We run our own pallet warehouses and fix our own machines. We want a low, flat driverless robot with a powered roller top that takes a pallet from one fixed conveyor and hands it to another. Forklifts do this today, among people on foot. The load is 1,000 kg on 800 x 1,200 or 1,000 x 1,200 mm pallets, always lengthwise. Drivers won't centre them, so an 800 mm pallet may lie anywhere across the top. Our conveyors stand 400 to 500 mm high and run at 0.25 m/s, and the robot has to meet all of them. On the move I want the pallet no higher than 400 mm, and from there to the highest station in 15 seconds.

It should do 2 m/s on the flat, manage our 5% ramps fully loaded, turn right round in a 2.3 m aisle and be no wider than 1.5 m. Keep it under 450 kg so our trailer can fetch it. It works a 12-hour day and may top up its charge between jobs. Part of the route is a chilled hall at about 2 °C, so it will get damp inside. It has to pass ISO 3691-4. Reckon on 150 pallets a day, 300 days a year, and five years before anyone overhauls the machinery that sets the height.

We'll build 100 a year, and I'd like parts and assembly under €25,000 each. Repairs are our money too: a single failed conveyor part should be changed in an hour with hand tools, without stripping the rest, and a dead robot must be easy to push out of the way. How it is made and who supplies it is up to you.

The designer's answer:

**What the height leaves**

The travelling height shapes everything. Under a pallet at 400 mm I need rollers, a frame to carry them, a lift and a chassis. Stacked with the top down, I get a deck at 158 mm, 50 mm saddles, 60 mm cross tubes, a 5 mm gap and 80 mm rollers: 353 mm. With 150 mm of stroke the roller plane reaches 503 mm, which covers every station.

The worst load follows from the pallets. The housings stand 1,100 mm apart, so an 800 mm pallet can lie 150 mm off centre. The lift lines are 304 mm apart, so one side then carries nearly all of it.

**150 mm of stroke from a 134 mm space**

Upright screws are the obvious lift, but between the tray floor at 19 mm and the deck's underside at 153 mm there is less height than stroke. They would have to telescope. A single-stage scissor at the same angles needs 244 mm links. Its rolling pin would fold back to 233 mm from the robot's middle, and rod and nut reach 164 mm further, to 69 mm. The lift bay starts at 81 mm.

So I use four two-stage scissors with 122 mm links, each pushed by a 25 x 5 ball screw lying flat. The price is thrust. Folded, the links stand at 20 degrees. For 1,180 kg of pallet and top, each rod needs 2 x 2,894 N / tan 20° = 16 kN, or about 18 kN with pin friction. A 0.64 Nm motor through 32:1 and 44/38 gears gives 24 kN at 82% efficiency. A pallet 150 mm aside and 65 mm forward asks an estimated 37 kN of the nearest rod for a moment. The driver stops at 42 kN, below the screw's static 48 kN.

I don't want that thrust in a welded chassis. Each lift foot is therefore one milled piece of 42CrMo4, from the screw's thrust wall to the fixed pin, and the chassis bears weight only. Links are S355 plate, faced and bored. Pins are hardened 42CrMo4 in dry bushes, and bronze rollers run in the tracks.

**Casters and drive wheels on an uneven floor**

Differential drive with the axle in the middle turns on the spot. The furthest housing corner is 980 mm from the centre, so the robot sweeps 1.96 m.

Rigid drive wheels between four casters fail on the ramp. With casters 840 mm apart, the crest of a 5% ramp stands 840 x 0.05 / 4 = 10.5 mm into the chord between them. Letting the chassis pitch on the drive wheels fails too, because the lift trays hang only 14 mm above the floor. So the chassis stands on its casters, and each drive wheel has its own sprung rocker with 12 mm of travel each way. The spring's 2,450 N acts 160 mm from the pivot and the wheel stands at 290 mm, which gives 1,350 N. The unit's own weight brings that to about 1,500 N.

Up the ramp, 1,405 kg x 9.81 x (0.05 + 0.02 rolling) = 965 N, or 36 Nm a wheel. The motor gives 39 Nm through a 15:1 gearbox. The grip needed is 965 / 3,000 = 0.32. At 3,800 rpm the 150 mm wheel runs at 1.99 m/s. The wheel rides on two 6009 bearings on a hollow stub axle, so the gearbox shaft carries torque only.

**The roller bed**

Eight motorised rollers would mean eight motors and drivers to buy and maintain. One 400 W gearmotor with 06B chain from roller to roller costs less, and the chain is stock. At a friction of 0.05, a full pallet needs 9,810 x 0.05 x 0.04 m = 20 Nm, against 55 Nm. The pitch is nineteen chain links, 181 mm, so each loop from roller to roller closes on 58 whole links. A sliding motor plate tensions the first loop.

For repair, each roller tilts in sprockets first, and its idle end drops into a comb. One roller comes out with the frames in place, once the housing covers, the neighbouring filler plates and its chains are off; for the front roller the end beam comes off too.

The filler plates between rollers are 3 mm aluminium, folded 45 mm deep so that they can be stepped on. In steel the seven would weigh about 26 kg more.

Two 60 x 60 x 5 mm tubes carry the bed. With the whole pallet over one tube and 150 mm aside, one end takes 6.7 kN with its share of the bed. At a lever of 373 mm to the saddle's edge that is about 150 MPa in S235, a static figure; fatigue at the saddle's weld has still to be worked out.

**Making a hundred a year**

The cost aim and the volume point to laser-cut, folded and welded plate for chassis, frames and skins, with no castings. Blanks get notches that locate lugs for welding. Holes for lifts, hangers and deck are drilled in one jig after welding, when the distortion is over. The end covers are thermoformed ABS, 3 mm thick with 3 degrees of draft, then routed. Camera bezels and light diffusers are printed and need no tool. Hubs, stub axles and pins are turned, and the rubber treads are moulded onto the hubs. Motors, gearboxes, ball screws, casters, scanners, battery and controllers are bought.

**Power, safety and cables**

A 48 V, 60 Ah pack lies in the central channel and charges at 32 A through floor shoes or a socket at the tail. A small fan heater is meant to keep that channel dry in the chilled hall. Two scanners at opposite corners look out through the slot between the lower band and the end cover. The safety controller picks their fields by speed, and drops two contactors, which also sets the wheel brakes. A 24 V hand pack plugged in behind a flap frees the brakes of a dead robot.

Looms run along the channel walls, tied, with grommets in the wall holes they pass through. Two plugged feed-throughs in the deck serve the top, with slack cables for the stroke.

**Assembly and service**

Weld and coat the chassis. Slide in the drive units from the sides with their springs slack, then wind the springs down with a jack screw. Add casters, then the lift sets, which are built on the bench and screwed from below. Electrics, noses, skirts and deck follow, and the roller top goes on last. The blade fuses, the switches and the data sockets sit behind side flaps.

**Check against the brief**

- Stations from 400 to 500 mm: met unloaded, 353 to 503 mm. The 3 mm to spare at 500 must also cover the sag of a loaded bed, to be tested. If it doesn't, taller saddles must raise the bed.
- Travelling height: 353 mm once lowered, but missed on the first metres from a high station, where the robot drives clear before it lowers the top. A bellows must close the gap between base and top, so that the top can be lowered at the station; room for its folds has to be worked out.
- Raising in 15 s: met by calculation for a centred pallet. The rod moves 75 mm at 6.7 mm/s, 11 s. With a pallet aside, which overloads the nearest motor for a moment, to be tested.
- Conveyor speed: met, 360 degrees a second on an 80 mm roller is 0.25 m/s.
- 1,000 kg anywhere across the bed: missed by estimate at the casters and the axle rail, the rest to be tested. By estimate the lift has the force, 37 kN against the 42 kN at which its driver stops. Casters reach an estimated 430 kg with the pallet aside, which is their full rating at 2 m/s. If it also lies 65 mm forward, that adds 1,000 x 65 / 840 / 2 = 39 kg, and an uneven floor adds more: casters with a higher rating are needed, to be worked out, and may take more room. With the whole pallet over the rear casters, I expect the axle rail to yield locally at one weld. The rail needs thicker plate or a gusset there, sized for that load.
- 2 m/s: missed by half a percent, 1.99 m/s at the motor's rated speed. The driver must allow 3,820 rpm, if the motor's maker agrees. 5% ramp: 36 Nm against 39 leaves 8%, on an assumed rolling resistance. The drive's 80 Nm peak covers a short ramp; for a long one, drag and motor heat have to be measured. Grip to be tested. Trays clear the crest by only 3.5 mm, less whatever the loaded casters give, to be worked out. The springs press the wheels down there with 2 x (1,500 + 154 x 10.5 x (160 / 290)²) = 3,980 N, the empty robot's whole weight. Its casters may be wholly unloaded, so softer springs are needed. Ramps are driven at 0.7 m/s.
- Turning: 1.96 m, so the robot fits the aisle. The corners leave (2.30 - 1.96) / 2 = 0.17 m, but the scanners' field reaches 0.5 m even at 0.3 m/s and would catch the aisle's walls. So turning in the aisle needs a field of its own, not in the model yet, which ends 0.13 m beyond the corners' circle, and the corners move at 0.1 m/s at most: 0.02 m to react, 0.01 m to brake and 0.1 m for the scanner. Half a turn then takes 3.14 x 0.98 / 0.1 = 31 s. To be tested, because only 0.04 m is left between field and wall, and the robot must stand that close to the aisle's middle. Width: met, 1.33 m over the screw heads.
- Mass under 450 kg: I budget 370 kg, but the pieces add up to about 405 kg. Met on either figure, to be weighed.
- 12-hour day: to be tested. One charge allows 2,880 Wh / 12 h = 240 W on average, and top-ups add to that.
- Damp at 2 °C: to be tested. Computer, safety controller and top board lie outside the heated channel, and the lift links are only blackened, so sealing and rust protection have to be worked out.
- ISO 3691-4: to be tested. Until a bellows closes the gap, the top may be lowered only with 1.8 m clear all round, so not at a station, and that function must be validated. At a station the conveyor's legs stand inside the 0.5 m field, which would stop the robot short. One of the scanners' eight field sets is therefore kept for docking; its outline and speed have to be worked out.
- Five years, 225,000 pallets: about 270,000 lift cycles estimated with centred pallets, to be tested. Missed by estimate with 800 mm pallets spread evenly across the top: the mean cube of a screw's load is 1.7 times as high, and 270,000 / 1.7 = 159,000. The ball screws need a higher dynamic rating, and perhaps a wider channel. The gear cases beside them stand only 2.5 mm from the bay walls, so I must still find the room.
- One-hour conveyor repair: to be timed. The weak spot is elsewhere: battery and main board lie under a one-piece deck, and the top must come off to reach them. The deck needs a hatch.
- Moving a dead robot: the brakes release without the main battery; pushing effort to be tested.
- €25,000: not costed; parts and assembly hours must be priced. Folded plate, one conveyor motor, stock chain, thermoformed covers and untooled prints serve it.

**Still open**

The model that follows has none of these yet:
- Needed before release: stronger casters, axle rail and ball screws, softer wheel springs, docking and turning fields, bellows, sealing for the electronics outside the heated channel, rust protection for the lift links.
- Can follow later: motor speed, deck hatch.

design.py (build123d, millimetres) builds the pieces and their assembly, and ends with product, the parts list, where each made piece names the folder of its shop programs. Its other words: bodies: what moves as one, the first standing still; joins: how the copies of a body hold; joints: a tree, each at 0 in the pose drawn; stops: copies that meet at the end of a range; loops: pins that close a linkage; couples: gears, screws, belts and cables; rolls: how it runs on the floor; springs: their two ends; order: each copy with the way it comes from, and how far; show: about six seconds of the product at work; along: threaded on before the wire is fixed; carries: the load of its use; yearly: how many are made in a year; spec: the ratings, loads, sizes and flows of such a product; drives: what moves each axis; tools: tool points with their payload; harnesses: wires and cables with their ends, holds and runs, cut to length. Part 1 of 5:

FILE: design.py
"""Low-profile warehouse transport robot: differential drive, four scissor lifts and a pallet roller top."""
from functools import cache
from math import acos, asin, atan2, copysign, cos, degrees, pi, radians, sin, sqrt, tan

from build123d import *


# ---- Base, outside. X runs toward the blue beam; the rear is the front turned half round.
HALF_W, HEIGHT, CLEAR = 380, 170, 35
BAND_TOP, COVER_LOW, SKIN = 93, 126, 2                       # the scanner slot lies between band and cover
SEAM_X = 476                                                 # skirt to nose band
NOSE = [(606, -HALF_W, 68), (654, -230, 30), (681, 0, 1800), (654, 230, 30), (606, HALF_W, 68)]
BAND_SCREW = (505, 65)
STOP_Y, STOP_Z = 272, 65
CAMERA_X, CAMERA_Z, BEZEL_HALF, BEZEL_LOW = 668, 75, 68, 56
BEZEL_SCREWS = [(648, -55), (648, 55)]
LID_POSTS = [(625, -205), (625, 205)]
LIDAR_AT, LIDAR_Z = (553, -305), 42
LIDAR_SCREWS = [(-30, -30), (30, -30), (0, 35)]
SPOT_Z, SPOT_HOLE, SPOT_TAB_X, CARRIER_T = 139, 19, 655, 3
CARRIER_Z = COVER_LOW - CARRIER_T
TAIL_ARCHES, ARCH_W, ARCH_TOP = (0, -91), 16, 144            # in the tail's blue cover
CHARGE_PORT, BREAKER_PORT = (150, 70), (-150, 68)            # in the tail band
BAND_NOTCH_Y, TAIL_VENT = 260, ((110, 200), (20, 51))
SOCKET_SCREWS = [(12, 9.5), (-12, -9.5)]                     # D-size flange
SHOE_AT, SHOE_PAD_T, SHOE_T = (620, 80), 4, 6
SHOE_SCREWS, SHOE_PAD_SCREWS = [(14, -19), (14, 19)], [(0, -40), (0, 40)]
RING_T, CONE_WASHER_T = 1, 1.2                               # M5 ring terminal and its DIN 6796 washer
COVER_BACK = [(489, HALF_W, 12), (540, 258, 60), (540, -258, 60), (489, -HALF_W, 12)]
COVER_WALL, COVER_DRAFT, COVER_EDGE, COVER_FALL, TRIM_PLAY = 3, 3, 5.5, 11, 0.1
COVER_CREASE = [(540, 258), (654, 231)]
COVER_DISH = [(530, 157, 143, 165), (680, 203, 173, 156)]    # x, half width at the rim and at the floor, floor height
COVER_SCREWS = [(592, -130), (592, 130)]
STRIP = [(680, 227), (583, 217, 6), (584, 250, 10), (551, 331, 12), (526, 331, 5), (556, 257, 10), (551, 172, 6), (680, 209)]
STRIP_LOW = 131
LIGHT_AT, LIGHT_TURN, LIGHT_BOARD, LIGHT_HOLES = (562, 243), 10, (120, 24), [(-36, 0), (52, 0)]
DECK_T, DECK_TOP, DECK_HALF, DECK_END = 5, 158, 283, 538
GAP_X, GAP_Y = 60, 175                                       # deck and outer walls leave a gap over each drive wheel
DECK = [(DECK_END, 258, 4), (492, DECK_HALF, 10), (GAP_X, DECK_HALF, 4), (GAP_X, GAP_Y, 6)]
DECK_WINDOW = [(150, 90, 3), (514, 90, 3), (514, 214, 3), (345, 214, 3), (345, 246, 3), (150, 246, 3)]   # 5.5 clear of the lift's pins
DECK_NOTCH_Y = 195
FEED_AT, FEED_SOCKETS = (288, 25), ("Power socket", "Signal socket")
SIDE_COVER_X, SIDE_COVER_Y, SIDE_COVER_Z, RECESS_Y = 374, 358, (106, 142), 346
SKIRT_SLIT_X = 58
SKIRT_FLANGE, SKIRT_SCREWS, SKIRT_SCREW_Y = (-300, 350), (-285, -185, 95, 335), 366
FLAP_X, FLAP_TOP, FLAP_AXIS, FLAP_NOTCH = (112, 307), 83, (-374, 43), 9
FLAP_MID = sum(FLAP_X) / 2
HINGE_SCREWS = [(FLAP_MID - 30, -356), (FLAP_MID + 30, -356)]
FLAP_STUDS = [(FLAP_MID - 20, 58), (FLAP_MID + 20, 58)]
PANEL_Y, PANEL_SCREWS = -346, [(122, -324), (297, -324)]
FASCIA, FASCIA_T, FASCIA_SCREWS = ((116, 303), (44, 87)), 1, [(x, z) for x in (129, 290) for z in (49, 79)]
TOW_AT = (123, 64)                                           # 24 V inlet that frees the wheel brakes
KEY_AT, ROCKERS_AT, BUTTONS_AT = (147, 66), [(181, 66), (213, 66)], [(243, 60), (273, 71)]
DATA_PORTS = {"Ethernet socket": (224, 63), "USB socket": (274, 63)}   # behind the far flap
FUSES_AT, FUSE_WINDOW, FUSE_SCREWS, FUSE_PITCH = (157, 66), (62, 24), [(-36, 0), (36, 0)], 8   # beside them
CORNER_PLATE, CORNER_T, CORNER_ARCH, CORNER_SCREWS = ((292, 500), (96, 151)), 1.5, (333, 118), [(303, 105), (457, 137)]
TIE_SHELF_X, TIE_SHELF_Z, TIE_SHELF_SCREWS = (72, 286), 122, [(84, 137), (274, 137)]   # it roofs the panel behind a flap

# ---- Welded chassis
PLATE, THICK, HEAVY = 4, 6, 8
FLOOR, WALL_TOP, TRAY_LOW = CLEAR + PLATE, DECK_TOP - DECK_T, 14
TRAY_T, TRAY_Y = 5, (91, 251)
TRAY_PLAY, TONGUE_PLAY = 1.2, 0.9                            # weld gaps outside and inside the bent tray, which is clamped against the floor's inner edge
TRAY_TOP = TRAY_LOW + TRAY_T
BAY_X, BAY_Y = (81, 516), (92, 250)                          # inside of a lift bay
END_X = BAY_X[1] + THICK
END_LUGS, SIDE_LUGS = (END_X + 8, 237), (230, BAY_Y[1] + PLATE + 8)
CARRIER_SCREWS, CARRIER_TOP = [(y, 141) for y in (-205, 0, 205)], WALL_TOP - 2
LID_POST = (12, BAND_TOP - SKIN - CLEAR, 5)                  # diameter, length, thread
UPPER_WAY, COVER_WAY = (73, 136), (73, 135)                  # cable holes to the cover carrier
BAY_WAY, BULKHEAD_WAY, NOSE_WAY = (255, 116), (125, 130), ((-85, 85), (47, 88))
FUSE_WAY, DATA_WAY, SIDE_WAYS = (220, 104), (235, 64), [(230, 104), (266, 104)]   # to the panels behind the flaps
CARRIER_TIES, TIE_MOUNTS = [(562, 80, 0), (622, -40, 90)], [(620, 160, 90), (-575, -160, 90), (562, 26, 0)]   # x, y and the cable's heading
SHELF_TIES, BAY_TIES = [(SIDE_WAYS[0][0], 286), (SIDE_WAYS[1][0], 286), (SIDE_WAYS[1][0], -286)], [(435, 136), (365, 136)]
LEAD_TIES = [(262, 152, 90), (262, -152, 90), (-200, -168, 25), (-200, 168, -25)]   # on the lift sets' channel covers
WALL_TIES = [(-430, 69), *[(x, 131) for x in (-430, -260, -110, 110, 190, 310)], *[(x, 69) for x in (130, 280, 430)]]

# ---- Running gear
WHEEL_R, TREAD, WHEEL_Y = 75, 12, (290, 340)
GEAR_RATIO, GEAR_PCD, HUB_PCD, MOTOR_HOLES, STUB_SEAT = 15, 70, 100, 32, 52
MOTOR_HALF = 40                                              # 80 frame
KEY_W, KEYWAY_TO = 6, 12.8
# The chassis stands on its four casters. Each drive wheel runs on a rocker of its own, which a spring presses on the floor with 1500 N.
# With a centred 1000 kg a caster bears 300 kg at most, and 430 with the pallet 150 aside. In a safety stop the rear casters keep the floor
# while the load, its centre 0.8 m above the raised rollers, lies less than 185 forward
ROCKER_Y, ROCKER_T, PIVOT_X, PIVOT_Z, ROCKER_TOP = 276, 20, -290, 78, 116
ROCK = 2.4                                                   # degrees, 12 mm each way; the foot or crest of a 5% ramp takes 10.4 mm
GEAR_Y = ROCKER_Y - ROCKER_T / 2 - 8
MOTOR_Y, BRAKE_Y, ENCODER_Y = GEAR_Y - 68, GEAR_Y - 160, GEAR_Y - 194
PIVOT_D, PIVOT_SEAT, PIVOT_LENGTH, BUSH_FLANGE, BOSS_D, BOSS_Y = 20, 23, 90, 1.5, 36, (266, 330)   # the tread's middle lies between the bushes
PIVOT_PIN_D = PIVOT_D - 0.03                                 # f7, the shaft for ISO 3547 wrapped bushes
HANGER_HALF, HANGER_Y, HANGER_LOW, HANGER_BASE, HANGER_FACE = 24, (255, 343), -16, 29, PIVOT_Z - FLOOR
HANGER_SLOT = (BOSS_Y[0] - BUSH_FLANGE - 0.2, BOSS_Y[1] + BUSH_FLANGE + 0.2)
HANGER_SCREWS, HANGER_DOWELS, PIN_LOCK_Y = [(x, y) for x in (-16, 16) for y in (282, 314)], [(0, 272), (0, 324)], 337.5
SHELF_Z, SHELF_T, BUFFER_H, BUMP_X, DROOP_X = 136, 10, 10, -58, 95
SPRING_AT, SEAT_HALF, SEAT_T, SEAT_GROOVE, SPRING_PLAY = (-130, 317), 31, 12, 3, 1
SPRING_WIRE, SPRING_D, SPRING_COILS, SPRING_FREE, SPRING_FITTED = 9, 54, 4.75, 93.9, 78   # ends closed and ground; 154 N/mm, 2450 N as fitted
SPRING_BORE, SPRING_Z = SPRING_D - 2 * SPRING_WIRE, CLEAR + SEAT_T - SEAT_GROOVE
CUP_T, CUP_SPIGOT, CUP_POCKET, JACK_SCREW = 3, 10, (12.5, -2), (12, 35)   # the pocket's diameter and floor; the screw's thread and length
CASTER_AT, CASTER_R, CASTER_H, CASTER_HOLES = (420, 296), 32.5, 87, (33, 29)
CASTER_TRAIL, CASTER_TWIN, CASTER_W, CASTER_CROWN = 32, 21.5, 32, 120   # twin wheels roll round each other as they swivel
CASTER_ROOM = 73.5                                           # radius swept

# ---- Lift: four two-stage scissors, each pushed by a ball screw
LIFT_Y, FIXED_X, FOOT_Z = 152, 462, 58
LINK, LINK_W, INNER_T, OUTER_T, FOLDED, STROKE, RAISED = 122, 30, 10, 15, 84, 150, 92   # the links are faced to +-0.05
LOWER_LINK_W = 44                                            # at the crossing: 205 MPa at most with 37 kN on the rod
HEAD_X, HEAD_HALF, HEAD_DROP, HEAD_BOLTS = (296, 508), 27.5, 16, (310, 494)
HEAD_NOSE_X = FIXED_X + HEAD_DROP                            # beyond its eye the head is half as deep
INNER_LANE, OUTER_LANE = 32.8, 45.5                          # middles of the links
LINK_T = {INNER_LANE: INNER_T, OUTER_LANE: OUTER_T}
PIN_D, LONG_PIN_D, JOURNAL_D, TOP_PIN_D, TOP_SEAT_D = 20, 25, 18, 16, 14   # sized for 37 kN on one rod
PIN_PLAY, PIN_PRESS, BUSH_PRESS, END_PLAY = 0.04, 0.03, 0.04, 0.3
# The lower crossing bears up to 50 kN: 66 MPa in its bushes (31 with a centred pallet), and 205 MPa in its pin, which has no shoulder
CROSS_PIN_D, CROSS_BUSH_D, LINK_BUSH_D, FOOT_BUSH_D, HEAD_BUSH_D = 25, 28, 20, 23, 18
CIRCLIP_BORE, CIRCLIP_T = 23.9, 1.2                          # DIN 471 25 x 1.2
CLIP_BORE, CLIP_T = 12, 1.3                                  # DIN 6799 12
TRACK_ROLLER_D, FOOT_ROLLER_D = 22, 32
KEEPER_X, KEEPER_DROP, KEEPER_SCREWS = (321, 452), TOP_PIN_D / 2 + 0.1, [(327, 0), (446, 0)]
# The foot is one piece from the screw's thrust wall to the fixed pin, so that the chassis bears weight only
FOOT_X, FOOT_HALF, FOOT_RISE, FOOT_SCREWS = (128, 482), 31, 18, [(x, y) for x in (140, FIXED_X) for y in (-19, 19)]
CHANNEL_X, CHANNEL_HALF, CHANNEL_RISE, CHANNEL_CORNER = 154, 25, 32, 10.5   # the push rod's body runs in it
CHANNEL_END, THROAT_HALF = 326, 17                           # beyond it the flanks close in to a throat for the rod's stem
FLANK_ROOT, UPRIGHT_ROOT = 15, 10                            # fillets at both ends of the track
CHANNEL_SCREWS, CHANNEL_COVER_T = [(170, -28), (310, 28)], 1.5
SCREW_D, SCREW_LEAD, SCREW_X, SCREW_JOURNAL, SCREW_HEX = 24.8, 5, (173, 320), 15, 13   # ball screw 25 x 5
NUT_D, NUT_LENGTH, NUT_FLANGE, NUT_FLATS, NUT_PCD = 40, 41, (62, 10), 48, 51   # DIN 69051 form B
ROD_X, ROD_BODY, ROD_STEM, ROD_BORE, ROD_PLAY = (-154, 18), 50, (30, 31.5), (26, 130), 0.25   # X from the rolling foot's pin
ROD_TAPER, ROD_NOSE = (-112, -102), UPRIGHT_ROOT + 1         # they clear the channel's corners and the upright's fillet
THRUST_X, THRUST_BORE, THRUST_D, WALL_BORE = (150, 161), 25, 42, 27   # roller thrust bearing 81105
# A double-row angular contact bearing 3002 guides the screw, and holds it when a load on the far side pulls the head up
RADIAL_X, RADIAL_D, RADIAL_SEAT = (125, 138), 32, 31.985     # in 32 N7; it stands out as the gear case's pilot
MODULE, WHEEL_TEETH, PINION_TEETH, BACKLASH, WHEEL_X, PINION_X = 1.5, 44, 38, 0.07, (99, 113), (98, 114)
GEAR_CENTRES = MODULE * (WHEEL_TEETH + PINION_TEETH) / 2
CASE_X, CASE_FLOOR, CASE_WALL, CASE_SCREWS, CASE_LID_SCREWS = (89, FOOT_X[0]), 8, 3, [(0, -26), (0, 26)], [(34, -28), (34, 28)]
CASE_BORES = [MODULE * (teeth + 2) + 2 for teeth in (WHEEL_TEETH, PINION_TEETH)]
LIFT_MOTOR_LENGTH, LIFT_PILOT, LIFT_PCD, LIFT_SHAFT, LIFT_SHOULDER, LIFT_KEY = 200, 40, 52, 14, 123, (5, 9.3)   # flange and shaft of a 60 planetary gearbox


def span(height):
    """Distance between a scissor's feet when the lift is up by height."""
    return sqrt(LINK ** 2 - ((FOLDED + height) / 2) ** 2)


TRAVEL = (round(FIXED_X - span(0) - 0.5, 1), round(FIXED_X - span(STROKE) + 0.5, 1))   # of the rolling pins, between the hard stops
TRACK_X, FOOT_TRACK_X = (TRAVEL[0] - TRACK_ROLLER_D / 2 - 1, TRAVEL[1] + TRACK_ROLLER_D / 2 + 1), (TRAVEL[0] - FOOT_ROLLER_D / 2, TRAVEL[1] + ROD_X[1])
SLIDER_X, STAGE = round(FIXED_X - span(RAISED), 3), (FOLDED + RAISED) / 2

# ---- Roller top, at the height to which the lift has raised it
# Lowered, the saddles leave ISO 13854's room for a hand under the rollers, and for a finger under gear motor, cross members and beam
SADDLE_Z, SADDLE_H, CROSS_RISE = DECK_TOP + RAISED, 50, 30   # the rise is the cross members', over the top's datum
TOP_Z = SADDLE_Z + SADDLE_H - CROSS_RISE
BOX_MID, BOX_HALF, BOX_Y, BOX_Z = 25, 700, (550, 660), (TOP_Z + 20, TOP_Z + 226)
FRAME_X, CAP_T, HOOD_T = (BOX_MID - BOX_HALF + 3, 676), 3, 1.5
HOOD_HALF, HOOD_FLAT, HOOD_CREASE_Y, HOOD_SLOPE, HOOD_ROLL = 600, 175, 581, 24, 120
PANEL_IN, CORNER_Z = BOX_Y[1] - HOOD_T, BOX_Z[1] - 34
PANEL_POSTS = [(-450, TOP_Z + 93), (0, TOP_Z + 93), (450, TOP_Z + 93), (-260, TOP_Z + 190), (260, TOP_Z + 190)]
PANEL_CORNERS = [(-662, TOP_Z + 160), (662, TOP_Z + 160)]
BUTTON_MID, BUTTON_GAP, BUTTON_DOWN, PANEL_HOLE = 648.5, 46, 58, 22.5    # IEC 60947-5-1 panel hole
BLUE_LAMP, CAP_SLIT, CAP_SLOT_X = (638, TOP_Z + 98), (624, TOP_Z + 160), 697
BEAM_X, BEAM_Z, BEAM_SCREW = 722, (TOP_Z + 32, TOP_Z + 170), (510, TOP_Z + 93)
CHAIN_PITCH, CHAIN_ROLLER, TEETH, TOOTH_W, TIP_D = 9.525, 6.35, 20, 5.3, 65   # ISO 606 06B-1
PITCH_R = CHAIN_PITCH / 2 / sin(pi / TEETH)
ROLLERS, ROLLER_D, ROLLER_WALL, ROLLER_Z, TUBE_HALF = 8, 80, 3, TOP_Z + 135, 541
LOOP_LINKS, DRIVE_LINKS, DRIVE_SLANT = 19, 12, 40
ROLLER_PITCH = LOOP_LINKS * CHAIN_PITCH
ROLLER_X = [(k - (ROLLERS - 1) / 2) * ROLLER_PITCH for k in range(ROLLERS)]
FILLER_X, FILLER_Z = [x + ROLLER_PITCH / 2 for x in ROLLER_X[:-1]], ROLLER_Z + 32
FILLER_T, FILLER_LIP, FILLER_SCREW_Y = 3, (33, -45), 538     # deep enough to be trodden on
COMB_T, ROLLER_TILT = 3, 7.5                                 # tilted so far, a roller lifts out over the idle frame
CHAIN_Y, RAIL_Y, AXLE_D = (572, 590), 601, 20                # axles of ground bar, 20 h6, for 6004 bearings
ROLLER_MOTOR = (ROLLER_X[0] + DRIVE_LINKS * CHAIN_PITCH * cos(radians(DRIVE_SLANT)), ROLLER_Z - DRIVE_LINKS * CHAIN_PITCH * sin(radians(DRIVE_SLANT)))
MOTOR_SCREWS = [(u, v) for u in (-23, 23) for v in (-23, 23)]   # on the gear motor's 65 circle
MOTOR_CLAMPS, TAKE_UP = [(7, 46), (-35, -47), (-63, -47)], 4  # along and across the drive chain
CROSS_X, CROSS, CROSS_WALL = 440, 60, 5
SADDLE_X, SADDLE_HALF = (HEAD_X[0], END_X), 25               # lowered, the saddles stand on the deck over the end walls
CROSS_Z, CROSS_BOLTS = SADDLE_Z + SADDLE_H + CROSS / 2, [(x, z) for x in (-44, 44) for z in (-16, 16)]
BARRIERS, BARRIER_SCREWS = [(-535, ROLLER_Z + 46), (556, ROLLER_Z + 46)], [(-15, 14), (15, 14)]
RAIL_SPACER = (10, 20, (BOX_Y[0] + PLATE, RAIL_Y))           # bore, outside, ends
PANEL_POST, RAIL_POST = (14, PANEL_IN - BOX_Y[0] - PLATE, 6), (14, PANEL_IN - RAIL_Y - PLATE, 6)
CLAMP_Y = 40
FEED_GLAND, FRAME_TIES, FRAME_TIE_Y = (-90, TOP_Z + 60), (-580, -360, -190, -20, 140, 300, 460, 620), 632
SPLICE_BACK = 45                                             # before the last tie

# ---- Electrics
MAIN_AT, MAIN_BOARD, MAIN_HOLES = (382, 0), (240, 160), [(x, y) for x in (-114, 0, 114) for y in (-74, 74)] + [(-57, 0), (57, 0)]
TOP_BOARD_AT, TOP_BOARD, TOP_HOLES = (-230, -606), (130, 70), [(x, y) for x in (-59, 59) for y in (-29, 29)]
BOARD_T, BOARD_LIFT, MAIN_SUPPLY = 1.6, 10, (-100, -4)
# Right-angle Micro-Fit sockets at the boards' ends: place, and pins in a row.
MAIN_EDGE = {"safety": (109.5, -48, 12), "front lidar": (109.5, -15, 5), "front stop": (109.5, 8, 2), "computer": (109.5, 60, 2)}
TOP_EDGE = {"feed": (54.5, 10, 4), "near front": (54.5, -12, 5), "far side": (-54.5, 0, 10)}
UP, DOWN, FORE, AFT, LEFT, RIGHT = (0, 0, 1), (0, 0, -1), (1, 0, 0), (-1, 0, 0), (0, 1, 0), (0, -1, 0)
# Bought units: where each stands, its case, and the screw holes in its foot.
UNITS = {
    # 156 cells of 21700, 13 in series: they lie crosswise, two deep, nested five high and 16 long, and leave 80 for BMS and contactor
    "Battery": ((-274, -2, FLOOR), (448, 152, 110), [(x, y) for x in (-232, 232) for y in (-50, 50)]),
    "Battery breaker": ((-620, -BREAKER_PORT[0], FLOOR), (48, 64, 40), [(0, -38), (0, 38)]),
    "Fan heater": ((0, 0, FLOOR), (44, 40, 40), [(-28, 0), (28, 0)]),
    "Fuse holder": ((90, -62, FLOOR), (52, 30, 30), [(-32, 0), (32, 0)]),
    "Contactor": ((90, -16, FLOOR), (52, 42, 48), [(-32, 0), (32, 0)]),
    "Pre-charge resistor": ((90, 69, FLOOR), (50, 16, 16), [(-31, 0), (31, 0)]),
    "Wheel driver": ((194, 0, FLOOR), (100, 140, 26), [(x, y) for x in (-40, 40) for y in (-76, 76)]),
    "Computer": ((566, 170, FLOOR), (76, 120, 44), [(0, -66), (0, 66)]),
    "Safety controller": ((566, -160, FLOOR), (76, 100, 23), [(0, -56), (0, 56)]),
    "Loudspeaker": ((-620, 62, FLOOR), (24, 50, 46), [(0, -31), (0, 31)]),
    "Radio": ((580, -55, COVER_LOW), (56, 64, 20), [(18, -38), (18, 38)]),
}
SECOND_CONTACTOR = (90, 34, FLOOR)
BREAKER_SCREWS = [(UNITS["Battery breaker"][0][0] + x, y - BREAKER_PORT[0]) for x, y in UNITS["Battery breaker"][2]]
# Sockets: width, height and depth of the mouth.
MOUTHS = {"SB50": (37, 17, 20), "XT90": (21.4, 10.4, 10), "MR60": (19.4, 8.4, 8), "RJ45": (14, 13.4, 13), "USB-A": (16.4, 8.4, 12), "USB-C": (12.4, 7, 6.5),
          **{f"Micro-Fit 2x{n}": (3 * n + 1.3, 7.3, 6) for n in range(1, 13)}}
# Each unit's sockets and terminals: kind, place, the way the plug comes out, and the row of its pins.
PORTS = {
    "Battery": {"power": ("SB50", (224, 2, 82), FORE, LEFT), "dock": ("XT90", (224, 36, 96), FORE, LEFT), "bms": ("Micro-Fit 2x3", (224, -32, 96), FORE, LEFT),
                "charger": ("XT90", (-224, -30, 30), AFT, LEFT), "breaker": ("SB50", (-224, 10, 22), AFT, LEFT)},
    "Battery breaker": {"poles": ("screw", (24, -8, 12), FORE, LEFT)},
    "Fan heater": {"power": ("Micro-Fit 2x1", (10, 0, 40), UP, LEFT)},
    "Fuse holder": {"in": ("screw", (-17, 0, 30), UP, LEFT), "out": ("screw", (17, 2, 30), UP, LEFT), "logic": ("screw", (17, -10, 30), UP, LEFT)},
    "Contactor": {"a": ("screw", (-17, 0, 48), UP, LEFT), "b": ("screw", (17, 0, 48), UP, LEFT), "coil": ("Micro-Fit 2x3", (0, 12, 48), UP, LEFT),
                  "a tap": ("screw", (-17, 14, 48), UP, LEFT), "b tap": ("screw", (17, 14, 48), UP, LEFT)},
    "Pre-charge resistor": {"a": ("solder", (-17, 0, 16), UP, LEFT), "b": ("solder", (17, 0, 16), UP, LEFT)},
    "Wheel driver": {"plus": ("screw", (-25, 14, 26), UP, LEFT), "minus": ("screw", (-25, -2, 26), UP, LEFT), "out": ("screw", (25, -10, 26), UP, LEFT),
                     "control": ("Micro-Fit 2x4", (20, 20, 26), UP, LEFT),
                     **{f"{side} {name}": (kind, (x, s * y, 26), UP, LEFT) for side, s in (("left", 1), ("right", -1))
                        for name, kind, x, y in (("phases", "MR60", -15, 54), ("encoder", "Micro-Fit 2x4", 15, 40))}},
    "Computer": {"power": ("Micro-Fit 2x2", (-22, -60, 15), RIGHT, FORE), "rear camera": ("USB-A", (0, -60, 15), RIGHT, FORE),
                 "front camera": ("USB-A", (22, -60, 15), RIGHT, FORE), "rear lidar": ("RJ45", (-14, -60, 33), RIGHT, FORE),
                 "radio": ("RJ45", (5, -60, 33), RIGHT, FORE), "front lidar": ("RJ45", (24, -60, 33), RIGHT, FORE),
                 "service net": ("RJ45", (22, 60, 33), LEFT, UP), "service usb": ("USB-A", (22, 60, 15), LEFT, UP)},
    "Safety controller": {"io": ("Micro-Fit 2x12", (14, 50, 15), LEFT, FORE), "right encoder": ("Micro-Fit 2x3", (-25, 50, 15), LEFT, FORE),
                          "left encoder": ("Micro-Fit 2x3", (-12.5, 50, 15), LEFT, FORE)},
    "Loudspeaker": {"in": ("Micro-Fit 2x1", (12, 0, 28), FORE, LEFT)},
    "Radio": {"net": ("RJ45", (0, 32, 11), LEFT, FORE)},
    "Ethernet socket": {"back": ("RJ45", (0, 0, -26), DOWN, FORE)},
    "USB socket": {"back": ("USB-A", (0, 0, -26), DOWN, FORE)},
    "Camera": {"usb": ("USB-C", (-25, 0, 0), AFT, LEFT)},
    "Lidar": {"io": ("M12 12", (8, 62, 32), LEFT, FORE), "net": ("M12 4", (30, 62, 32), LEFT, FORE)},
}

# ---- Features
CUT, KEEP = Mode.SUBTRACT, Mode.INTERSECT
SIDES = (1, -1)


def plane(axis, level):
    """Sketch plane square to an axis; its coordinates are (y, z), (x, z) or (x, y)."""
    return {"X": Plane.YZ.offset(level), "Y": Plane.XZ.offset(-level), "Z": Plane.XY.offset(level)}[axis]


def outline(corners):
    """A face through corners (u, v) or (u, v, radius)."""
    spots, ends = [Vector(c[0], c[1]) for c in corners], []
    for k, (corner, here) in enumerate(zip(corners, spots)):
        if len(corner) < 3 or not corner[2]:
            ends.append((here, None, here))
            continue
        back, on = (spots[k - 1] - here).normalized(), (spots[(k + 1) % len(spots)] - here).normalized()
        half = radians(back.get_angle(on)) / 2
        reach, gap = corner[2] / tan(half), corner[2] / sin(half) - corner[2]
        ends.append((here + back * reach, here + (back + on).normalized() * gap, here + on * reach))
    edges = []
    for (start, middle, end), following in zip(ends, ends[1:] + ends[:1]):
        if middle is not None:
            edges.append(Edge.make_three_point_arc(start, middle, end))
        if (following[0] - end).length > 1e-6:
            edges.append(Edge.make_line(end, following[0]))
    return Face(Wire(edges))


def inset(corners, by, closed=True):
    """The same corners moved to the left of their path, with radii to suit."""
    spots, moved = [Vector(c[0], c[1]) for c in corners], []
    for k, (corner, here) in enumerate(zip(corners, spots)):
        come, go = (here - spots[k - 1]).normalized(), (spots[(k + 1) % len(spots)] - here).normalized()
        if not closed:
            come, go = go if k == 0 else come, come if k == len(spots) - 1 else go
        shift = Vector(-come.Y - go.Y, come.X + go.X) * (by / (1 + come.dot(go)))
        radius = max(corner[2] - by * (1 if come.cross(go).Z > 0 else -1), 0.5) if len(corner) > 2 and corner[2] else 0
        moved.append((here.X + shift.X, here.Y + shift.Y, radius))
    return moved


def folded(path, thickness):
    """Section of bent sheet that lies to the left of a path."""
    return path + inset(path, thickness, closed=False)[::-1]


def rect(u, v, radius=0):
    return [(u[0], v[0], radius), (u[1], v[0], radius), (u[1], v[1], radius), (u[0], v[1], radius)]


def around(middle, half):
    return (middle - half, middle + half)


def four(u, v):
    return [(u, v), (u, -v), (-u, v), (-u, -v)]


def both_ends(points):
    return [(s * u, s * v) for s in SIDES for u, v in points]


def shifted(points, by):
    return [(u + by[0], v + by[1], *rest) for u, v, *rest in points]


def turned_by(points, angle):
    c, s = cos(radians(angle)), sin(radians(angle))
    return [(u * c - v * s, u * s + v * c, *rest) for u, v, *rest in points]


def circle_of(diameter, count, start=0):
    return [turned_by([(diameter / 2, 0)], start + 360 * k / count)[0] for k in range(count)]


def hexagon(across_flats):
    return circle_of(across_flats / cos(pi / 6), 6)


def wrapped(circles):
    """Corners of a band drawn tight round circles (u, diameter) that stand in a row."""
    slopes = [pi / 2, *[asin((e - d) / 2 / (v - u)) for (u, d), (v, e) in zip(circles, circles[1:])], -pi / 2]
    half = []
    for (u, d), come, go in zip(circles, slopes, slopes[1:]):
        reach, lean = d / 2 / cos((come - go) / 2), (come + go) / 2
        half.append((u - reach * sin(lean), reach * cos(lean), d / 2))
    return [(u, -v, radius) for u, v, radius in half] + half[::-1]


def slab(corners, axis, reach, mode=Mode.ADD, at=((0, 0),)):
    """Extrudes an outline along an axis, once at each place."""
    low, high = sorted(reach)
    faces = [plane(axis, low) * Pos(*spot) * outline(corners) for spot in at]
    extrude(faces, high - low, dir={"X": FORE, "Y": LEFT, "Z": UP}[axis], mode=mode)


def block(x, y, z, radius=0, mode=Mode.ADD):
    slab(rect(x, y, radius), "Z", z, mode)


def rounds(diameter, axis, reach, at=((0, 0),), mode=Mode.ADD):
    with Locations(*[plane(axis, sum(reach) / 2).location * Pos(*spot) for spot in at]):
        Cylinder(diameter / 2, abs(reach[1] - reach[0]), mode=mode)


def holes(diameter, axis, reach, at=((0, 0),)):
    rounds(diameter, axis, reach, at, CUT)


def countersinks(d, depth, seats):
    """Holes for ISO 10642 screws; each seat lies on a face, with Z pointing out of it."""
    with Locations(*seats):
        CounterSinkHole({5: 2.75, 6: 3.3}[d], 1.12 * d, depth, 90)


def lathe(profile, mode=Mode.ADD):
    """Revolves a profile of (diameter, z) about Z."""
    revolve(Plane.XZ * outline([(d / 2, z, *rest) for d, z, *rest in profile]), Axis.Z, mode=mode)


def sleeve(bore, outside, z, edge=0.0):
    """Profile of a ring, with lead-in chamfers outside."""
    rim = [(outside - 2 * edge, z[0]), (outside, z[0] + edge), (outside, z[1] - edge), (outside - 2 * edge, z[1])] if edge else [(outside, z[0]), (outside, z[1])]
    return [(bore, z[0]), *rim, (bore, z[1])]


def at(point, up=UP, along=None):
    """The place of a piece whose Z axis points along up."""
    return Plane(origin=point, z_dir=up, x_dir=along or (LEFT if abs(Vector(up).X) > 0.999 else FORE if abs(Vector(up).X) < 1e-9 else UP)).location


def sockets(unit):
    for kind, point, out, row in PORTS[unit].values():
        if kind in MOUTHS:
            wide, high, deep = MOUTHS[kind]
            with Locations(at(point, out, row)):
                Box(wide, high, 2 * deep, mode=CUT)
                Box(0.7 * wide, 1.5, deep, align=(Align.CENTER, Align.CENTER, Align.MAX))   # its contacts


def revolved(profile):
    with BuildPart() as piece:
        lathe(profile)
    return piece.part


def mirrored(part):
    with BuildPart() as piece:
        mirror(part, Plane.XZ)
    return piece.part


# ---- Chassis
def make_floor():
    z, edge = (CLEAR, FLOOR), inset([(0, -HALF_W), *NOSE, (0, HALF_W)], PLATE, closed=False)[1:-1]
    with BuildPart() as floor:
        slab(edge + turned_by(edge, 180), "Z", z)
        for s in SIDES:
            block(around(0, END_X + TRAY_PLAY / 2), (s * TRAY_Y[0], s * (TRAY_Y[1] + TRAY_PLAY)), z, mode=CUT)
            block((-80, 80), (s * 200, s * 400), z, mode=CUT)                      # wheel well
            block((SPRING_AT[0] - SEAT_HALF - 7, 0), (s * 257, s * 400), z, 6, CUT)   # the spring's seat droops here
            block((-22, 22), (s * 36, s * 120), z, 4, CUT)                         # brake and encoder droop here
            block(FLAP_X, (s * 364, s * 400), z, mode=CUT)                         # the flap swings here
            holes(9, "Z", z, [(PIVOT_X + x, s * y) for x, y in HANGER_SCREWS])
            holes(8, "Z", z, [(PIVOT_X + x, s * y) for x, y in HANGER_DOWELS])
            holes(6, "Z", z, [(DROOP_X, s * ROCKER_Y)])
        holes(2 * CASTER_ROOM, "Z", z, four(*CASTER_AT))
        slab(rect((-12, 12), (-THICK, THICK)), "Z", z, CUT, four(BAND_SCREW[0], HALF_W - SKIN))   # these locate lugs and posts for welding
        holes(LID_POST[0] + 0.2, "Z", z, both_ends(LID_POSTS))
        holes(5.5, "Z", z, both_ends(shifted(LIDAR_SCREWS, LIDAR_AT)))
        shoes = [(SHOE_AT[0], s * SHOE_AT[1]) for s in SIDES]
        slab(rect((-26, 26), (-29, 29), 5), "Z", z, CUT, shoes)
        holes(4, "Z", z, [spot for shoe in shoes for spot in shifted(SHOE_PAD_SCREWS, shoe)])
        holes(4, "Z", z, [(x, s * SKIRT_SCREW_Y) for x in SKIRT_SCREWS for s in SIDES])
        holes(8.75, "Z", z, shifted(UNITS["Battery"][2], UNITS["Battery"][0]))
        holes(4.5, "Z", z, BREAKER_SCREWS)
        feet = [spot for name, (place, _, screws) in UNITS.items() if name not in ("Battery", "Battery breaker", "Radio") for spot in shifted(screws, place)]
        holes(4, "Z", z, feet + shifted(UNITS["Contactor"][2], SECOND_CONTACTOR) + [(x, s * y) for x, y in PANEL_SCREWS + HINGE_SCREWS for s in SIDES])
        holes(3, "Z", z, shifted(MAIN_HOLES, MAIN_AT))
    return floor.part


def make_tray():
    inner, outer = TRAY_Y
    with BuildPart() as tray:
        slab(folded([(inner, FLOOR), (inner, TRAY_LOW, 2 * TRAY_T), (outer, TRAY_LOW, 2 * TRAY_T), (outer, FLOOR)], TRAY_T), "X", (-END_X, END_X))
        block((-50, 50), (outer - 17, outer + 10), (0, 50), 4, CUT)                # the gearbox droops here
        block((-20, 20), around(inner, 2 * PLATE), (CLEAR - 1, FLOOR), mode=CUT)   # and the brake here
        slab([(-64, 270), (-64, 238, 4), (-26, 221, 20), (26, 221, 20), (64, 238, 4), (64, 270)], "Z", (0, 50), CUT, [(s * CASTER_AT[0], 0) for s in SIDES])
        countersinks(6, TRAY_T, [at((s * x, LIFT_Y + y, TRAY_LOW), DOWN) for x, y in FOOT_SCREWS for s in SIDES])
    return tray.part


def make_inner_wall():
    y = around(0, PLATE / 2)
    with BuildPart() as wall:
        block(around(0, BAY_X[1]), y, (FLOOR, WALL_TOP))
        slab(rect((-50, 50), (0, 130), 12), "Y", y, CUT)                           # motor arch
        holes(28, "Y", y, [BAY_WAY, FUSE_WAY])
        slab(rect((-5, 5), (-2.5, 2.5), 2), "Y", y, CUT, [(x, z + rise) for x, z in WALL_TIES for rise in (-13, 0, 13)])
    return wall.part


def make_outer_wall():
    y = around(0, PLATE / 2)
    with BuildPart() as wall:
        block((GAP_X, BAY_X[1]), y, (FLOOR, WALL_TOP))
        slab(rect((-64, 64), (0, 83), 20), "Y", y, CUT, [(CASTER_AT[0], 0)])
        holes(28, "Y", y, SIDE_WAYS)
        holes(4, "Y", y, CORNER_SCREWS + TIE_SHELF_SCREWS)
    return wall.part


def tongue(middle):
    """The part of a cross wall that closes a tray."""
    half, low = (TRAY_Y[1] - TRAY_Y[0]) / 2 - TRAY_T - TONGUE_PLAY, TRAY_TOP + TONGUE_PLAY
    return [(middle - half, FLOOR), (middle - half, low, TRAY_T), (middle + half, low, TRAY_T), (middle + half, FLOOR)]


def make_end_wall():
    x, half, bay = (0, THICK), BAY_Y[1] + PLATE, sum(BAY_Y) / 2
    with BuildPart() as wall:
        slab([(-half, FLOOR), *tongue(-bay), *tongue(bay), (half, FLOOR), (half, WALL_TOP), (-half, WALL_TOP)], "X", x)
        slab(rect(*NOSE_WAY, 6), "X", x, CUT)                                      # cables to the nose
        holes(22, "X", x, [UPPER_WAY, DATA_WAY])
        holes(5, "X", x, CARRIER_SCREWS)
    return wall.part


def make_bulkhead():
    """Ties an outer wall to the inner one beside the wheel's gap."""
    x = around(0, THICK / 2)
    with BuildPart() as wall:
        slab([(BAY_Y[0], FLOOR), *tongue(sum(BAY_Y) / 2), (BAY_Y[1], FLOOR), (BAY_Y[1], WALL_TOP), (BAY_Y[0], WALL_TOP)], "X", x)
        holes(22, "X", x, [BULKHEAD_WAY])
    return wall.part


def make_caster_bridge():
    top, half = CASTER_H + HEAVY, CASTER_ROOM + HEAVY
    with BuildPart() as bridge:
        slab(folded([(half, FLOOR), (half, top, 20), (-half, top, 20), (-half, FLOOR)], HEAVY), "Y", around(0, CASTER_AT[1] - BAY_Y[1] - PLATE))
        holes(9, "Z", (CASTER_H, top), four(*CASTER_HOLES))
    return bridge.part


def make_spring_shelf():
    """Carries the screw that preloads a rocker's spring, and the rocker's upper buffer."""
    wall, z, back = BAY_Y[1] + PLATE, around(0, SHELF_T / 2), SPRING_AT[0] - 24
    with BuildPart() as shelf:
        slab([(back - 26, wall), (BUMP_X + 12, wall), (BUMP_X + 12, 287, 8), (-66, 287, 6), (-66, 342, 4), (back, 342, 20)], "Z", z)
        holes(6, "Z", z, [(BUMP_X, ROCKER_Y)])
        holes(JACK_SCREW[0], "Z", z, [SPRING_AT])
    return shelf.part


def make_tie_shelf():
    """Holds the cables behind a flap. X is measured from its middle, Y from the outer wall."""
    middle, reach = sum(TIE_SHELF_X) / 2, RECESS_Y - SKIN - BAY_Y[1] - PLATE
    x, y = PANEL_SCREWS[0]
    with BuildPart() as shelf:
        slab(folded([(0, WALL_TOP - 9), (0, TIE_SHELF_Z, 2 * SKIN), (reach, TIE_SHELF_Z)], SKIN), "X", [end - middle for end in TIE_SHELF_X])
        holes(4.5, "Y", (0, SKIN), shifted(TIE_SHELF_SCREWS, (-middle, 0)))
        holes(14, "Z", (TIE_SHELF_Z, TIE_SHELF_Z + SKIN), [(s * (x - middle), -y - BAY_Y[1] - PLATE) for s in SIDES])   # a driver reaches the panel's screw
    return shelf.part


def make_shelf_gusset():
    """Stands in line with a bulkhead."""
    wall = BAY_Y[1] + PLATE
    with BuildPart() as gusset:
        slab([(wall, 101), (wall + 14, 101), (338, 128), (338, SHELF_Z), (wall, SHELF_Z)], "X", around(0, THICK / 2))
    return gusset.part


def post(diameter, length, thread):
    """Round bar, welded on by one end and tapped in the other."""
    with BuildPart() as bar:
        rounds(diameter, "Z", (0, length))
        holes(thread, "Z", (length - 2 * thread - 2, length))
    return bar.part


def make_lid_post():
    return post(*LID_POST)


def lug(length, width, thickness, hole_at, thread):
    """A tapped tab that is welded on by its edge at x = 0."""
    with BuildPart() as tab:
        slab([(0, -width / 2), (length, -width / 2, 4), (length, width / 2, 4), (0, width / 2)], "Z", around(0, thickness / 2))
        holes(thread, "Z", around(0, thickness), [(hole_at, 0)])
    return tab.part


def make_deck_lug():
    return lug(16, 30, THICK, 8, 5)


def make_band_lug():
    return lug(42, 24, THICK, BAND_SCREW[1] - CLEAR, 6)


def deck_screws():
    return four(*END_LUGS) + four(*SIDE_LUGS)


def make_deck():
    z, half = (-DECK_T, 0), [(x, -y, radius) for x, y, radius in DECK[::-1]] + DECK
    with BuildPart() as deck:
        slab(half + turned_by(half, 180), "Z", z)
        for sx, sy in four(1, 1):
            slab([(sx * x, sy * y, r) for x, y, r in DECK_WINDOW], "Z", z, CUT)
        slab(rect((-12, 12), (-8, 8), 8), "Z", z, CUT, four(DECK_END, DECK_NOTCH_Y))
        holes(20.5, "Z", z, [(FEED_AT[0], s * FEED_AT[1]) for s in SIDES])
        countersinks(5, DECK_T, [Pos(*screw) for screw in deck_screws()])
    return deck.part


# ---- Sides
@cache
def make_skirt_left():
    low, end = CLEAR - SKIN, SEAM_X - 1
    with BuildPart() as piece:
        slab(folded([(356, low), (HALF_W, low, 2 * SKIN), (HALF_W, BAND_TOP, 2 * SKIN), (RECESS_Y, BAND_TOP)], SKIN), "X", around(0, end))
        for s, x in zip((-1, 1), SKIRT_FLANGE):                                    # beside the casters it hangs straight, behind a relief slit
            block((x, s * end), (340, 390), (low, low + 7), mode=CUT)
            block((x + s * 3, s * end), (HALF_W - SKIN, HALF_W), (low, low + 7))
        block(around(SKIRT_SLIT_X, 1.5), (340, 390), (low, low + 7), mode=CUT)
        holes(5, "Z", (low, CLEAR), [(x, SKIRT_SCREW_Y) for x in SKIRT_SCREWS])
        slab(rect(FLAP_X, (0, FLAP_TOP), 2), "Y", (340, 390), CUT)
    return piece.part


def make_skirt_right():
    return mirrored(make_skirt_left())


def make_recessed_wall():
    with BuildPart() as wall:
        slab(folded([(RECESS_Y, SIDE_COVER_Z[1] - SKIN), (RECESS_Y, BAND_TOP, 2 * SKIN), (366, BAND_TOP)], SKIN), "X", around(0, SIDE_COVER_X))
    return wall.part


def make_side_cover():
    low, top = SIDE_COVER_Z
    with BuildPart() as cover:
        slab(folded([(SIDE_COVER_Y, low), (SIDE_COVER_Y, top, 2 * SKIN), (RECESS_Y - SKIN, top)], SKIN), "X", around(0, (SIDE_COVER_X - 1) / 2))
    return cover.part

def make_corner_plate():
    y = around(0, CORNER_T / 2)
    with BuildPart() as plate:
        slab(rect(*CORNER_PLATE, 3), "Y", y)
        slab(rect((-18, 18), (-50, 0), 18), "Y", y, CUT, [CORNER_ARCH])
        holes(4.5, "Y", y, CORNER_SCREWS)
    return plate.part


def panel_angle():
    slab(folded([(PANEL_Y, 89), (PANEL_Y, FLOOR, 2 * SKIN), (PANEL_Y + 30, FLOOR)], SKIN), "X", FLAP_X)
    holes(4.5, "Z", (FLOOR, FLOOR + SKIN), PANEL_SCREWS)
    return (PANEL_Y, PANEL_Y + SKIN)


def make_data_panel():
    with BuildPart() as panel:
        y = panel_angle()
        for place in DATA_PORTS.values():
            holes(24, "Y", y, [place])
            holes(3.4, "Y", y, shifted(turned_by(SOCKET_SCREWS, 90), place))
        slab(rect(*[around(0, size / 2 + 0.3) for size in FUSE_WINDOW], 1), "Y", y, CUT, [FUSES_AT])
        holes(3.4, "Y", y, shifted(FUSE_SCREWS, FUSES_AT))
    return panel.part


def switch_holes(y, snap_room=0):
    holes(16.2, "Y", y, [KEY_AT, *BUTTONS_AT])
    holes(8.2, "Y", y, [TOW_AT])
    slab(rect((-11, 11), around(0, 15 + snap_room)), "Y", y, CUT, ROCKERS_AT)      # 22 x 30 rocker cut-out


def make_service_panel():
    with BuildPart() as panel:
        y = panel_angle()
        switch_holes(y)
        holes(3, "Y", y, FASCIA_SCREWS)
    return panel.part


def make_fascia():
    y = (PANEL_Y - FASCIA_T, PANEL_Y)
    with BuildPart() as fascia:
        slab(rect(*FASCIA, 2), "Y", y)
        switch_holes(y, snap_room=0.6)
        holes(3.4, "Y", y, FASCIA_SCREWS)
    return fascia.part


def make_flap():
    y = (-HALF_W, SKIN - HALF_W)
    with BuildPart() as flap:
        slab(rect((FLAP_X[0] + 1.5, FLAP_X[1] - 1.5), (CLEAR, FLAP_TOP - 1.5), 2), "Y", y)
        slab([(-30, 4), (-21, -FLAP_NOTCH, 5), (21, -FLAP_NOTCH, 5), (30, 4)], "Y", y, CUT, [(FLAP_MID, FLAP_TOP)])   # finger notch
        holes(3, "Y", y, FLAP_STUDS)
    return flap.part


def make_hinge_leaf():
    with BuildPart() as leaf:
        block(around(FLAP_MID, 40), (FLAP_AXIS[0] + 5, -350), (FLOOR, FLOOR + 2))
        for s in SIDES:
            reach = (FLAP_MID + s * 27, FLAP_MID + s * 40)
            block(reach, (FLAP_AXIS[0], -360), (FLOOR, FLOOR + 2))
            rounds(7, "X", reach, [FLAP_AXIS])
        rounds(4, "X", around(FLAP_MID, 30), [FLAP_AXIS])
        holes(4.5, "Z", (FLOOR, FLOOR + 2), HINGE_SCREWS)
    return leaf.part


def make_hinge_wing():
    with BuildPart() as wing:
        block(around(FLAP_MID, 26.9), (SKIN - HALF_W, 4 - HALF_W), (FLAP_AXIS[1], 64))
        rounds(7, "X", around(FLAP_MID, 26.9), [FLAP_AXIS])
        holes(4, "X", around(FLAP_MID, 30), [FLAP_AXIS])
        holes(3.4, "Y", (-HALF_W, -370), FLAP_STUDS)
    return wing.part


# ---- Noses
def on_band(y, z):
    """A place on the outside of the nose band, with Z pointing out of it."""
    (x0, y0, _), (x1, y1, _), (tip, _, radius) = NOSE[4], NOSE[3], NOSE[2]
    if abs(y) > y1:
        return at((x1 + (x0 - x1) * (abs(y) - y1) / (y0 - y1), y, z), Vector(y0 - y1, copysign(x1 - x0, y), 0).normalized())
    centre, out = tip - radius / cos(atan2(tip - x1, y1)), Vector(sqrt(radius ** 2 - y ** 2), y, 0)
    return at((centre + out.X, y, z), out.normalized())


def bezel_outline(gap):
    return inset([(-BEZEL_HALF, BAND_TOP + 1), (9 - BEZEL_HALF, BEZEL_LOW, 10), (BEZEL_HALF - 9, BEZEL_LOW, 10), (BEZEL_HALF, BAND_TOP + 1)], gap)


def band(tail):
    with BuildPart() as piece:
        slab(folded([(SEAM_X + 1, -HALF_W), *NOSE, (SEAM_X + 1, HALF_W)], SKIN), "Z", (CLEAR, BAND_TOP))
        slab(rect((-195, 195), (20, 44), 2), "X", (640, 680), CUT)
        slab(bezel_outline(0), "X", (640, 680), CUT)
        slab(rect((-6, 6), (-3.3, 3.3), 3.3), "Y", around(0, HALF_W), CUT, [BAND_SCREW])
        with Locations(on_band(STOP_Y, STOP_Z)):
            Cylinder(PANEL_HOLE / 2, 10, mode=CUT)
        with Locations(*[on_band(s * BAND_NOTCH_Y, CLEAR) for s in SIDES]):
            Box(16, 29, 10, mode=CUT)
        if tail:
            with Locations(on_band(*CHARGE_PORT)):                                 # D-size cut-out
                Cylinder(12, 10, mode=CUT)
                with Locations(*SOCKET_SCREWS):
                    Cylinder(1.7, 10, mode=CUT)
            slab(rect((-20, 20), (-9, 9), 3), "X", (640, 680), CUT, [BREAKER_PORT])
            slab(rect(*TAIL_VENT, 3), "X", (640, 680), CUT, [(0, 0), (-sum(TAIL_VENT[0]), 0)])
    return piece.part


def make_nose_band():
    return band(False)


def make_tail_band():
    return band(True)


def make_nose_lid():
    z, back = (BAND_TOP - SKIN, BAND_TOP), 495
    with BuildPart() as lid:
        slab(inset([(back, -HALF_W), *NOSE, (back, HALF_W)], SKIN, closed=False), "Z", z)
        block((480, END_X + 1), around(0, BAY_Y[1] + 8), z, mode=CUT)
        slab([(-52, -52, 17), (52, -52, 17), (52, 52, 17), (-52, 52)], "Z", z, CUT, [LIDAR_AT])
        block((658, 680), around(0, BEZEL_HALF), z, mode=CUT)
        holes(5.5, "Z", z, LID_POSTS)
        holes(4, "Z", z, BEZEL_SCREWS)
    return lid.part


def make_bezel():
    back = CAMERA_X - 29
    with BuildPart() as bezel:
        slab(bezel_outline(0.4), "X", (back, CAMERA_X + 2))
        block((back, 658.4), (-80, 80), (BAND_TOP - SKIN, 100), mode=CUT)
        block((back, 680), (-80, 80), (BAND_TOP, 100), mode=CUT)
        loft([plane("X", x) * outline(rect(around(0, w), around(CAMERA_Z, h), r)) for x, w, h, r in ((CAMERA_X - 4, 47, 13.5, 12), (CAMERA_X + 2, 57, 16, 9))], mode=CUT)
        slab(rect((-45.4, 45.4), around(CAMERA_Z, 12.9), 12.9), "X", (CAMERA_X - 25, 680), CUT)
        slab(rect((-9, 9), around(CAMERA_Z, 6), 3), "X", (back, 680), CUT)
        holes(3.4, "X", (back, 680), [(s * 22.5, CAMERA_Z) for s in SIDES])
        holes(2.8, "Z", (BAND_TOP - 13, BAND_TOP), BEZEL_SCREWS)
    return bezel.part


def make_camera():
    with BuildPart() as camera:
        slab(rect((-45, 45), (-12.5, 12.5), 12.5), "X", (-25, 0))
        slab(rect((-41, 41), (-9, 9), 9), "X", (-2, 0), CUT)
        holes(3, "X", (-25, -19), [(s * 22.5, 0) for s in SIDES])
        sockets("Camera")
    return camera.part


def make_camera_window():
    with BuildPart() as window:
        slab(rect((-41, 41), (-9, 9), 9), "X", (-2, 0))
        holes(10, "X", (-1, 0), [(-32, 0), (-11, 0), (18, 0)])
        holes(7, "X", (-1, 0), [(33, 0)])
    return window.part


def make_lidar():
    with BuildPart() as lidar:
        block((-50, 50), (-50, 50), (0, 54), 15)
        lathe([(0, 54), (68, 54), (80, 68, 30), (82, 80), (0, 80)])
        block((-50, 50), (-50, 50), (51, 52), mode=CUT)                            # seam under its lid
        block((-49, 49), (-49, 49), (51, 52), 14)
        holes(6, "Z", (52.5, 54), four(40, 40))                                    # the lid's screws
        rounds(4.5, "Z", (52.5, 53.8), four(40, 40))
        rounds(12, "Y", (45, 62), [(port[1][0], port[1][2]) for port in PORTS["Lidar"].values()])
        holes(5, "Z", (0, 11), LIDAR_SCREWS)
    return lidar.part


def make_lidar_seat():
    with BuildPart() as seat:
        block((-44, 44), (-44, 44), (0, LIDAR_Z - FLOOR), 12)
        holes(5.5, "Z", (0, 10), LIDAR_SCREWS)
        holes(36, "Z", (0, 10))
    return seat.part


def light_place(side):
    return Pos(LIGHT_AT[0], side * LIGHT_AT[1]) * Rot(0, 0, side * (90 + LIGHT_TURN))


def light_posts():
    return [tuple((light_place(s) * Pos(*hole)).position)[:2] for s in SIDES for hole in LIGHT_HOLES]


def carrier_nuts():
    return COVER_SCREWS + shifted(UNITS["Radio"][2], UNITS["Radio"][0])


def make_cover_carrier():
    z, root = (CARRIER_Z, COVER_LOW), END_X + 10
    with BuildPart() as carrier:
        slab(inset([(root, -HALF_W), *NOSE, (root, HALF_W)], 1, closed=False), "Z", z)
        slab(folded([(END_X, CARRIER_TOP), (END_X, CARRIER_Z, 2 * CARRIER_T), (root, CARRIER_Z)], CARRIER_T), "Y", around(0, 220))
        block((SPOT_TAB_X - 9, 680), (-16, 16), z, mode=CUT)
        slab(folded([(SPOT_TAB_X - 9, CARRIER_Z), (SPOT_TAB_X, CARRIER_Z, 2 * CARRIER_T), (SPOT_TAB_X, 151)], CARRIER_T), "Y", (-13, 13))
        holes(8.2, "X", around(SPOT_TAB_X, 3), [(0, SPOT_Z)])
        holes(5.5, "X", around(END_X, 3), CARRIER_SCREWS)
        slab(rect((-18, 18), (100, 170)), "X", (END_X - 1, root), CUT, [(UPPER_WAY[0], 0)])
        holes(4.2, "Z", z, light_posts())
        for x, y, heading in CARRIER_TIES:
            slab(turned_by(rect((-4, 4), (-2, 2), 1.5), heading), "Z", z, CUT, shifted(turned_by([(0, -5), (0, 5)], heading), (x, y)))
        holes(6.4, "Z", z, carrier_nuts())
    return carrier.part


def dish_height(x):
    (x0, *_, z0), (x1, *_, z1) = COVER_DISH
    return z0 + (z1 - z0) * (x - x0) / (x1 - x0)


@cache
def cover_form(under, low=COVER_LOW):
    """The solid that lies so far under the blue cover's outer face: two ridges, a dish between them and falling wings."""
    plan, lean = NOSE + COVER_BACK, tan(radians(COVER_DRAFT))
    (x0, y0), (x1, y1) = COVER_CREASE
    with BuildPart() as form:
        loft([plane("Z", z) * outline(inset(plan, under + (z - COVER_LOW) * lean)) for z in (low, HEIGHT - under)], ruled=True)
        for s in SIDES:
            with Locations(Pos(x0, s * y0, HEIGHT) * Rot(0, 0, s * degrees(atan2(y1 - y0, x1 - x0))) * Rot(-s * COVER_FALL, 0, 0) * Pos(0, s * 90, 30 - under)):
                Box(400, 200, 60, mode=CUT)
        dish = [[(-2 * rim + base, 2 * HEIGHT - z), (-base, z), (base, z), (2 * rim - base, 2 * HEIGHT - z)] for _, rim, base, z in COVER_DISH]
        loft([plane("X", row[0]) * outline(inset(corners, -under, closed=False)) for row, corners in zip(COVER_DISH, dish)], ruled=True, mode=CUT)
        for shared, radius in ((2, 20), (1, COVER_EDGE)):                          # the creases, then the rim
            roof = [edge for face in form.faces() if face.normal_at().Z > 0.5 for edge in face.edges()]
            fillet([edge for edge in form.edges() if roof.count(edge) == shared], radius - under)
    return form.part


@cache
def make_blue_cover():
    with BuildPart() as cover:
        add(cover_form(0))
        add(cover_form(COVER_WALL, COVER_LOW - 2), mode=CUT)
        block((480, 680), around(0, HALF_W), around(COVER_LOW, TRIM_PLAY), mode=CUT)
        for s in SIDES:
            slab([(x, s * y, *r) for x, y, *r in STRIP], "Z", (STRIP_LOW, HEIGHT + 1), CUT)
        holes(6, "Z", (150, HEIGHT), COVER_SCREWS)
        holes(SPOT_HOLE, "X", (650, 680), [(0, SPOT_Z)])
        holes(25, "X", (530, 552), [COVER_WAY])                                    # cable way
    return cover.part


def make_tail_cover():
    with BuildPart() as cover:
        add(make_blue_cover())
        slab(rect(around(0, ARCH_W / 2), (COVER_LOW - ARCH_W, ARCH_TOP), ARCH_W / 2), "X", (650, 680), CUT, [(y, 0) for y in TAIL_ARCHES])
    return cover.part


@cache
def make_diffuser_left():
    with BuildPart() as diffuser:
        add(cover_form(0))
        slab(inset(STRIP, 0.35), "Z", (STRIP_LOW + 0.1, HEIGHT + 1), KEEP)
        add(cover_form(COVER_WALL + 1), mode=CUT)
    return diffuser.part


def make_diffuser_right():
    return mirrored(make_diffuser_left())


def make_shoe_pad():
    with BuildPart() as pad:
        block((-32, 32), (-48, 48), (-SHOE_PAD_T, 0), 6)
        holes(4.5, "Z", (-SHOE_PAD_T, 0), SHOE_SCREWS + SHOE_PAD_SCREWS)
        block((-22, 10), (-10, 10), (-SHOE_PAD_T, 0), 4, CUT)                      # the ring terminal lies on the copper here
    return pad.part


def make_charge_shoe():
    with BuildPart() as shoe:
        block((-32, 32), (-32, 32), (-SHOE_T, 0), 8)
        holes(4, "Z", (-SHOE_T, 0), SHOE_SCREWS)
        holes(5, "Z", (-SHOE_T, 0))
    return shoe.part


# ---- Drive units: Z is the wheel's axis, measured from the robot's middle
ROCKER_EYE, ROCKER_LOW, ROCKER_TOE = 27, CLEAR + SEAT_T, (DROOP_X + 13, 65.5)
ROCKER = [(PIVOT_X - ROCKER_EYE, PIVOT_Z + ROCKER_EYE, ROCKER_EYE), (PIVOT_X - ROCKER_EYE, PIVOT_Z - ROCKER_EYE, ROCKER_EYE), (-280, PIVOT_Z - ROCKER_EYE, 40),
          (-240, 55, 60), (-175, ROCKER_LOW, 40), (-62, ROCKER_LOW, 20), (-26, 29, 40), (30, 29, 40), (62, ROCKER_TOE[1], 20), (*ROCKER_TOE, 2), (ROCKER_TOE[0], 80, 6),
          (60, 86, 30), (26, ROCKER_TOP, 30), (BUMP_X - 8, ROCKER_TOP, 6), (BUMP_X - 13, 88, 10), (-110, 88, 60), (-250, 95, 60), (-280, PIVOT_Z + ROCKER_EYE, 40)]
SPRING_CUP = [(0, -CUP_SPIGOT), (SPRING_BORE - SPRING_PLAY - 2, -CUP_SPIGOT), (SPRING_BORE - SPRING_PLAY, 1 - CUP_SPIGOT), (SPRING_BORE - SPRING_PLAY, 0), (SPRING_D, 0),
              (SPRING_D, CUP_T), (CUP_POCKET[0], CUP_T), CUP_POCKET, (0, CUP_POCKET[1])]
PIVOT_BOSS = sleeve(PIVOT_SEAT, BOSS_D, BOSS_Y, 0.5)
STUB = [(60, GEAR_Y), (85, GEAR_Y), (86, GEAR_Y + 0.5), (86, 266), (51.96, 266), (51.96, 290.5), (51, 291), (45, 291), (45, 329), (42.5, 329),
        (42.5, 330.85), (45, 330.85), (45, 333), (44, 333.5), (34, 333.5), (34, GEAR_Y + 3.5), (60, GEAR_Y + 3.5)]
HUB_D, HUB_SEAT = 2 * (WHEEL_R - TREAD), 74.97                                     # 75 N7
HUB = [(76, WHEEL_Y[0]), (HUB_D, WHEEL_Y[0]), (HUB_D, WHEEL_Y[1]), (116, WHEEL_Y[1]), (115, WHEEL_Y[1] - 0.5), (115, 335), (76, 335), (HUB_SEAT, 334.5),
       (HUB_SEAT, 313), (69, 313), (69, 307), (HUB_SEAT, 307), (HUB_SEAT, WHEEL_Y[0] + 0.5)]
DRIVE_SLEEVE = [(21, 266), (31, 266), (32, 266.5), (32, 335), (114.9, 335), (114.9, 339.5), (113.9, 340), (25, 340), (25, 298), (20, 297.1), (20, 266.5)]


def rocker_blank(bore):
    y = around(0, ROCKER_T / 2)
    with BuildPart() as blank:
        slab(ROCKER, "Y", y)
        holes(bore, "Y", y, [(0, WHEEL_R)])
        holes(BOSS_D + 0.3, "Y", y, [(PIVOT_X, PIVOT_Z)])
    return blank.part
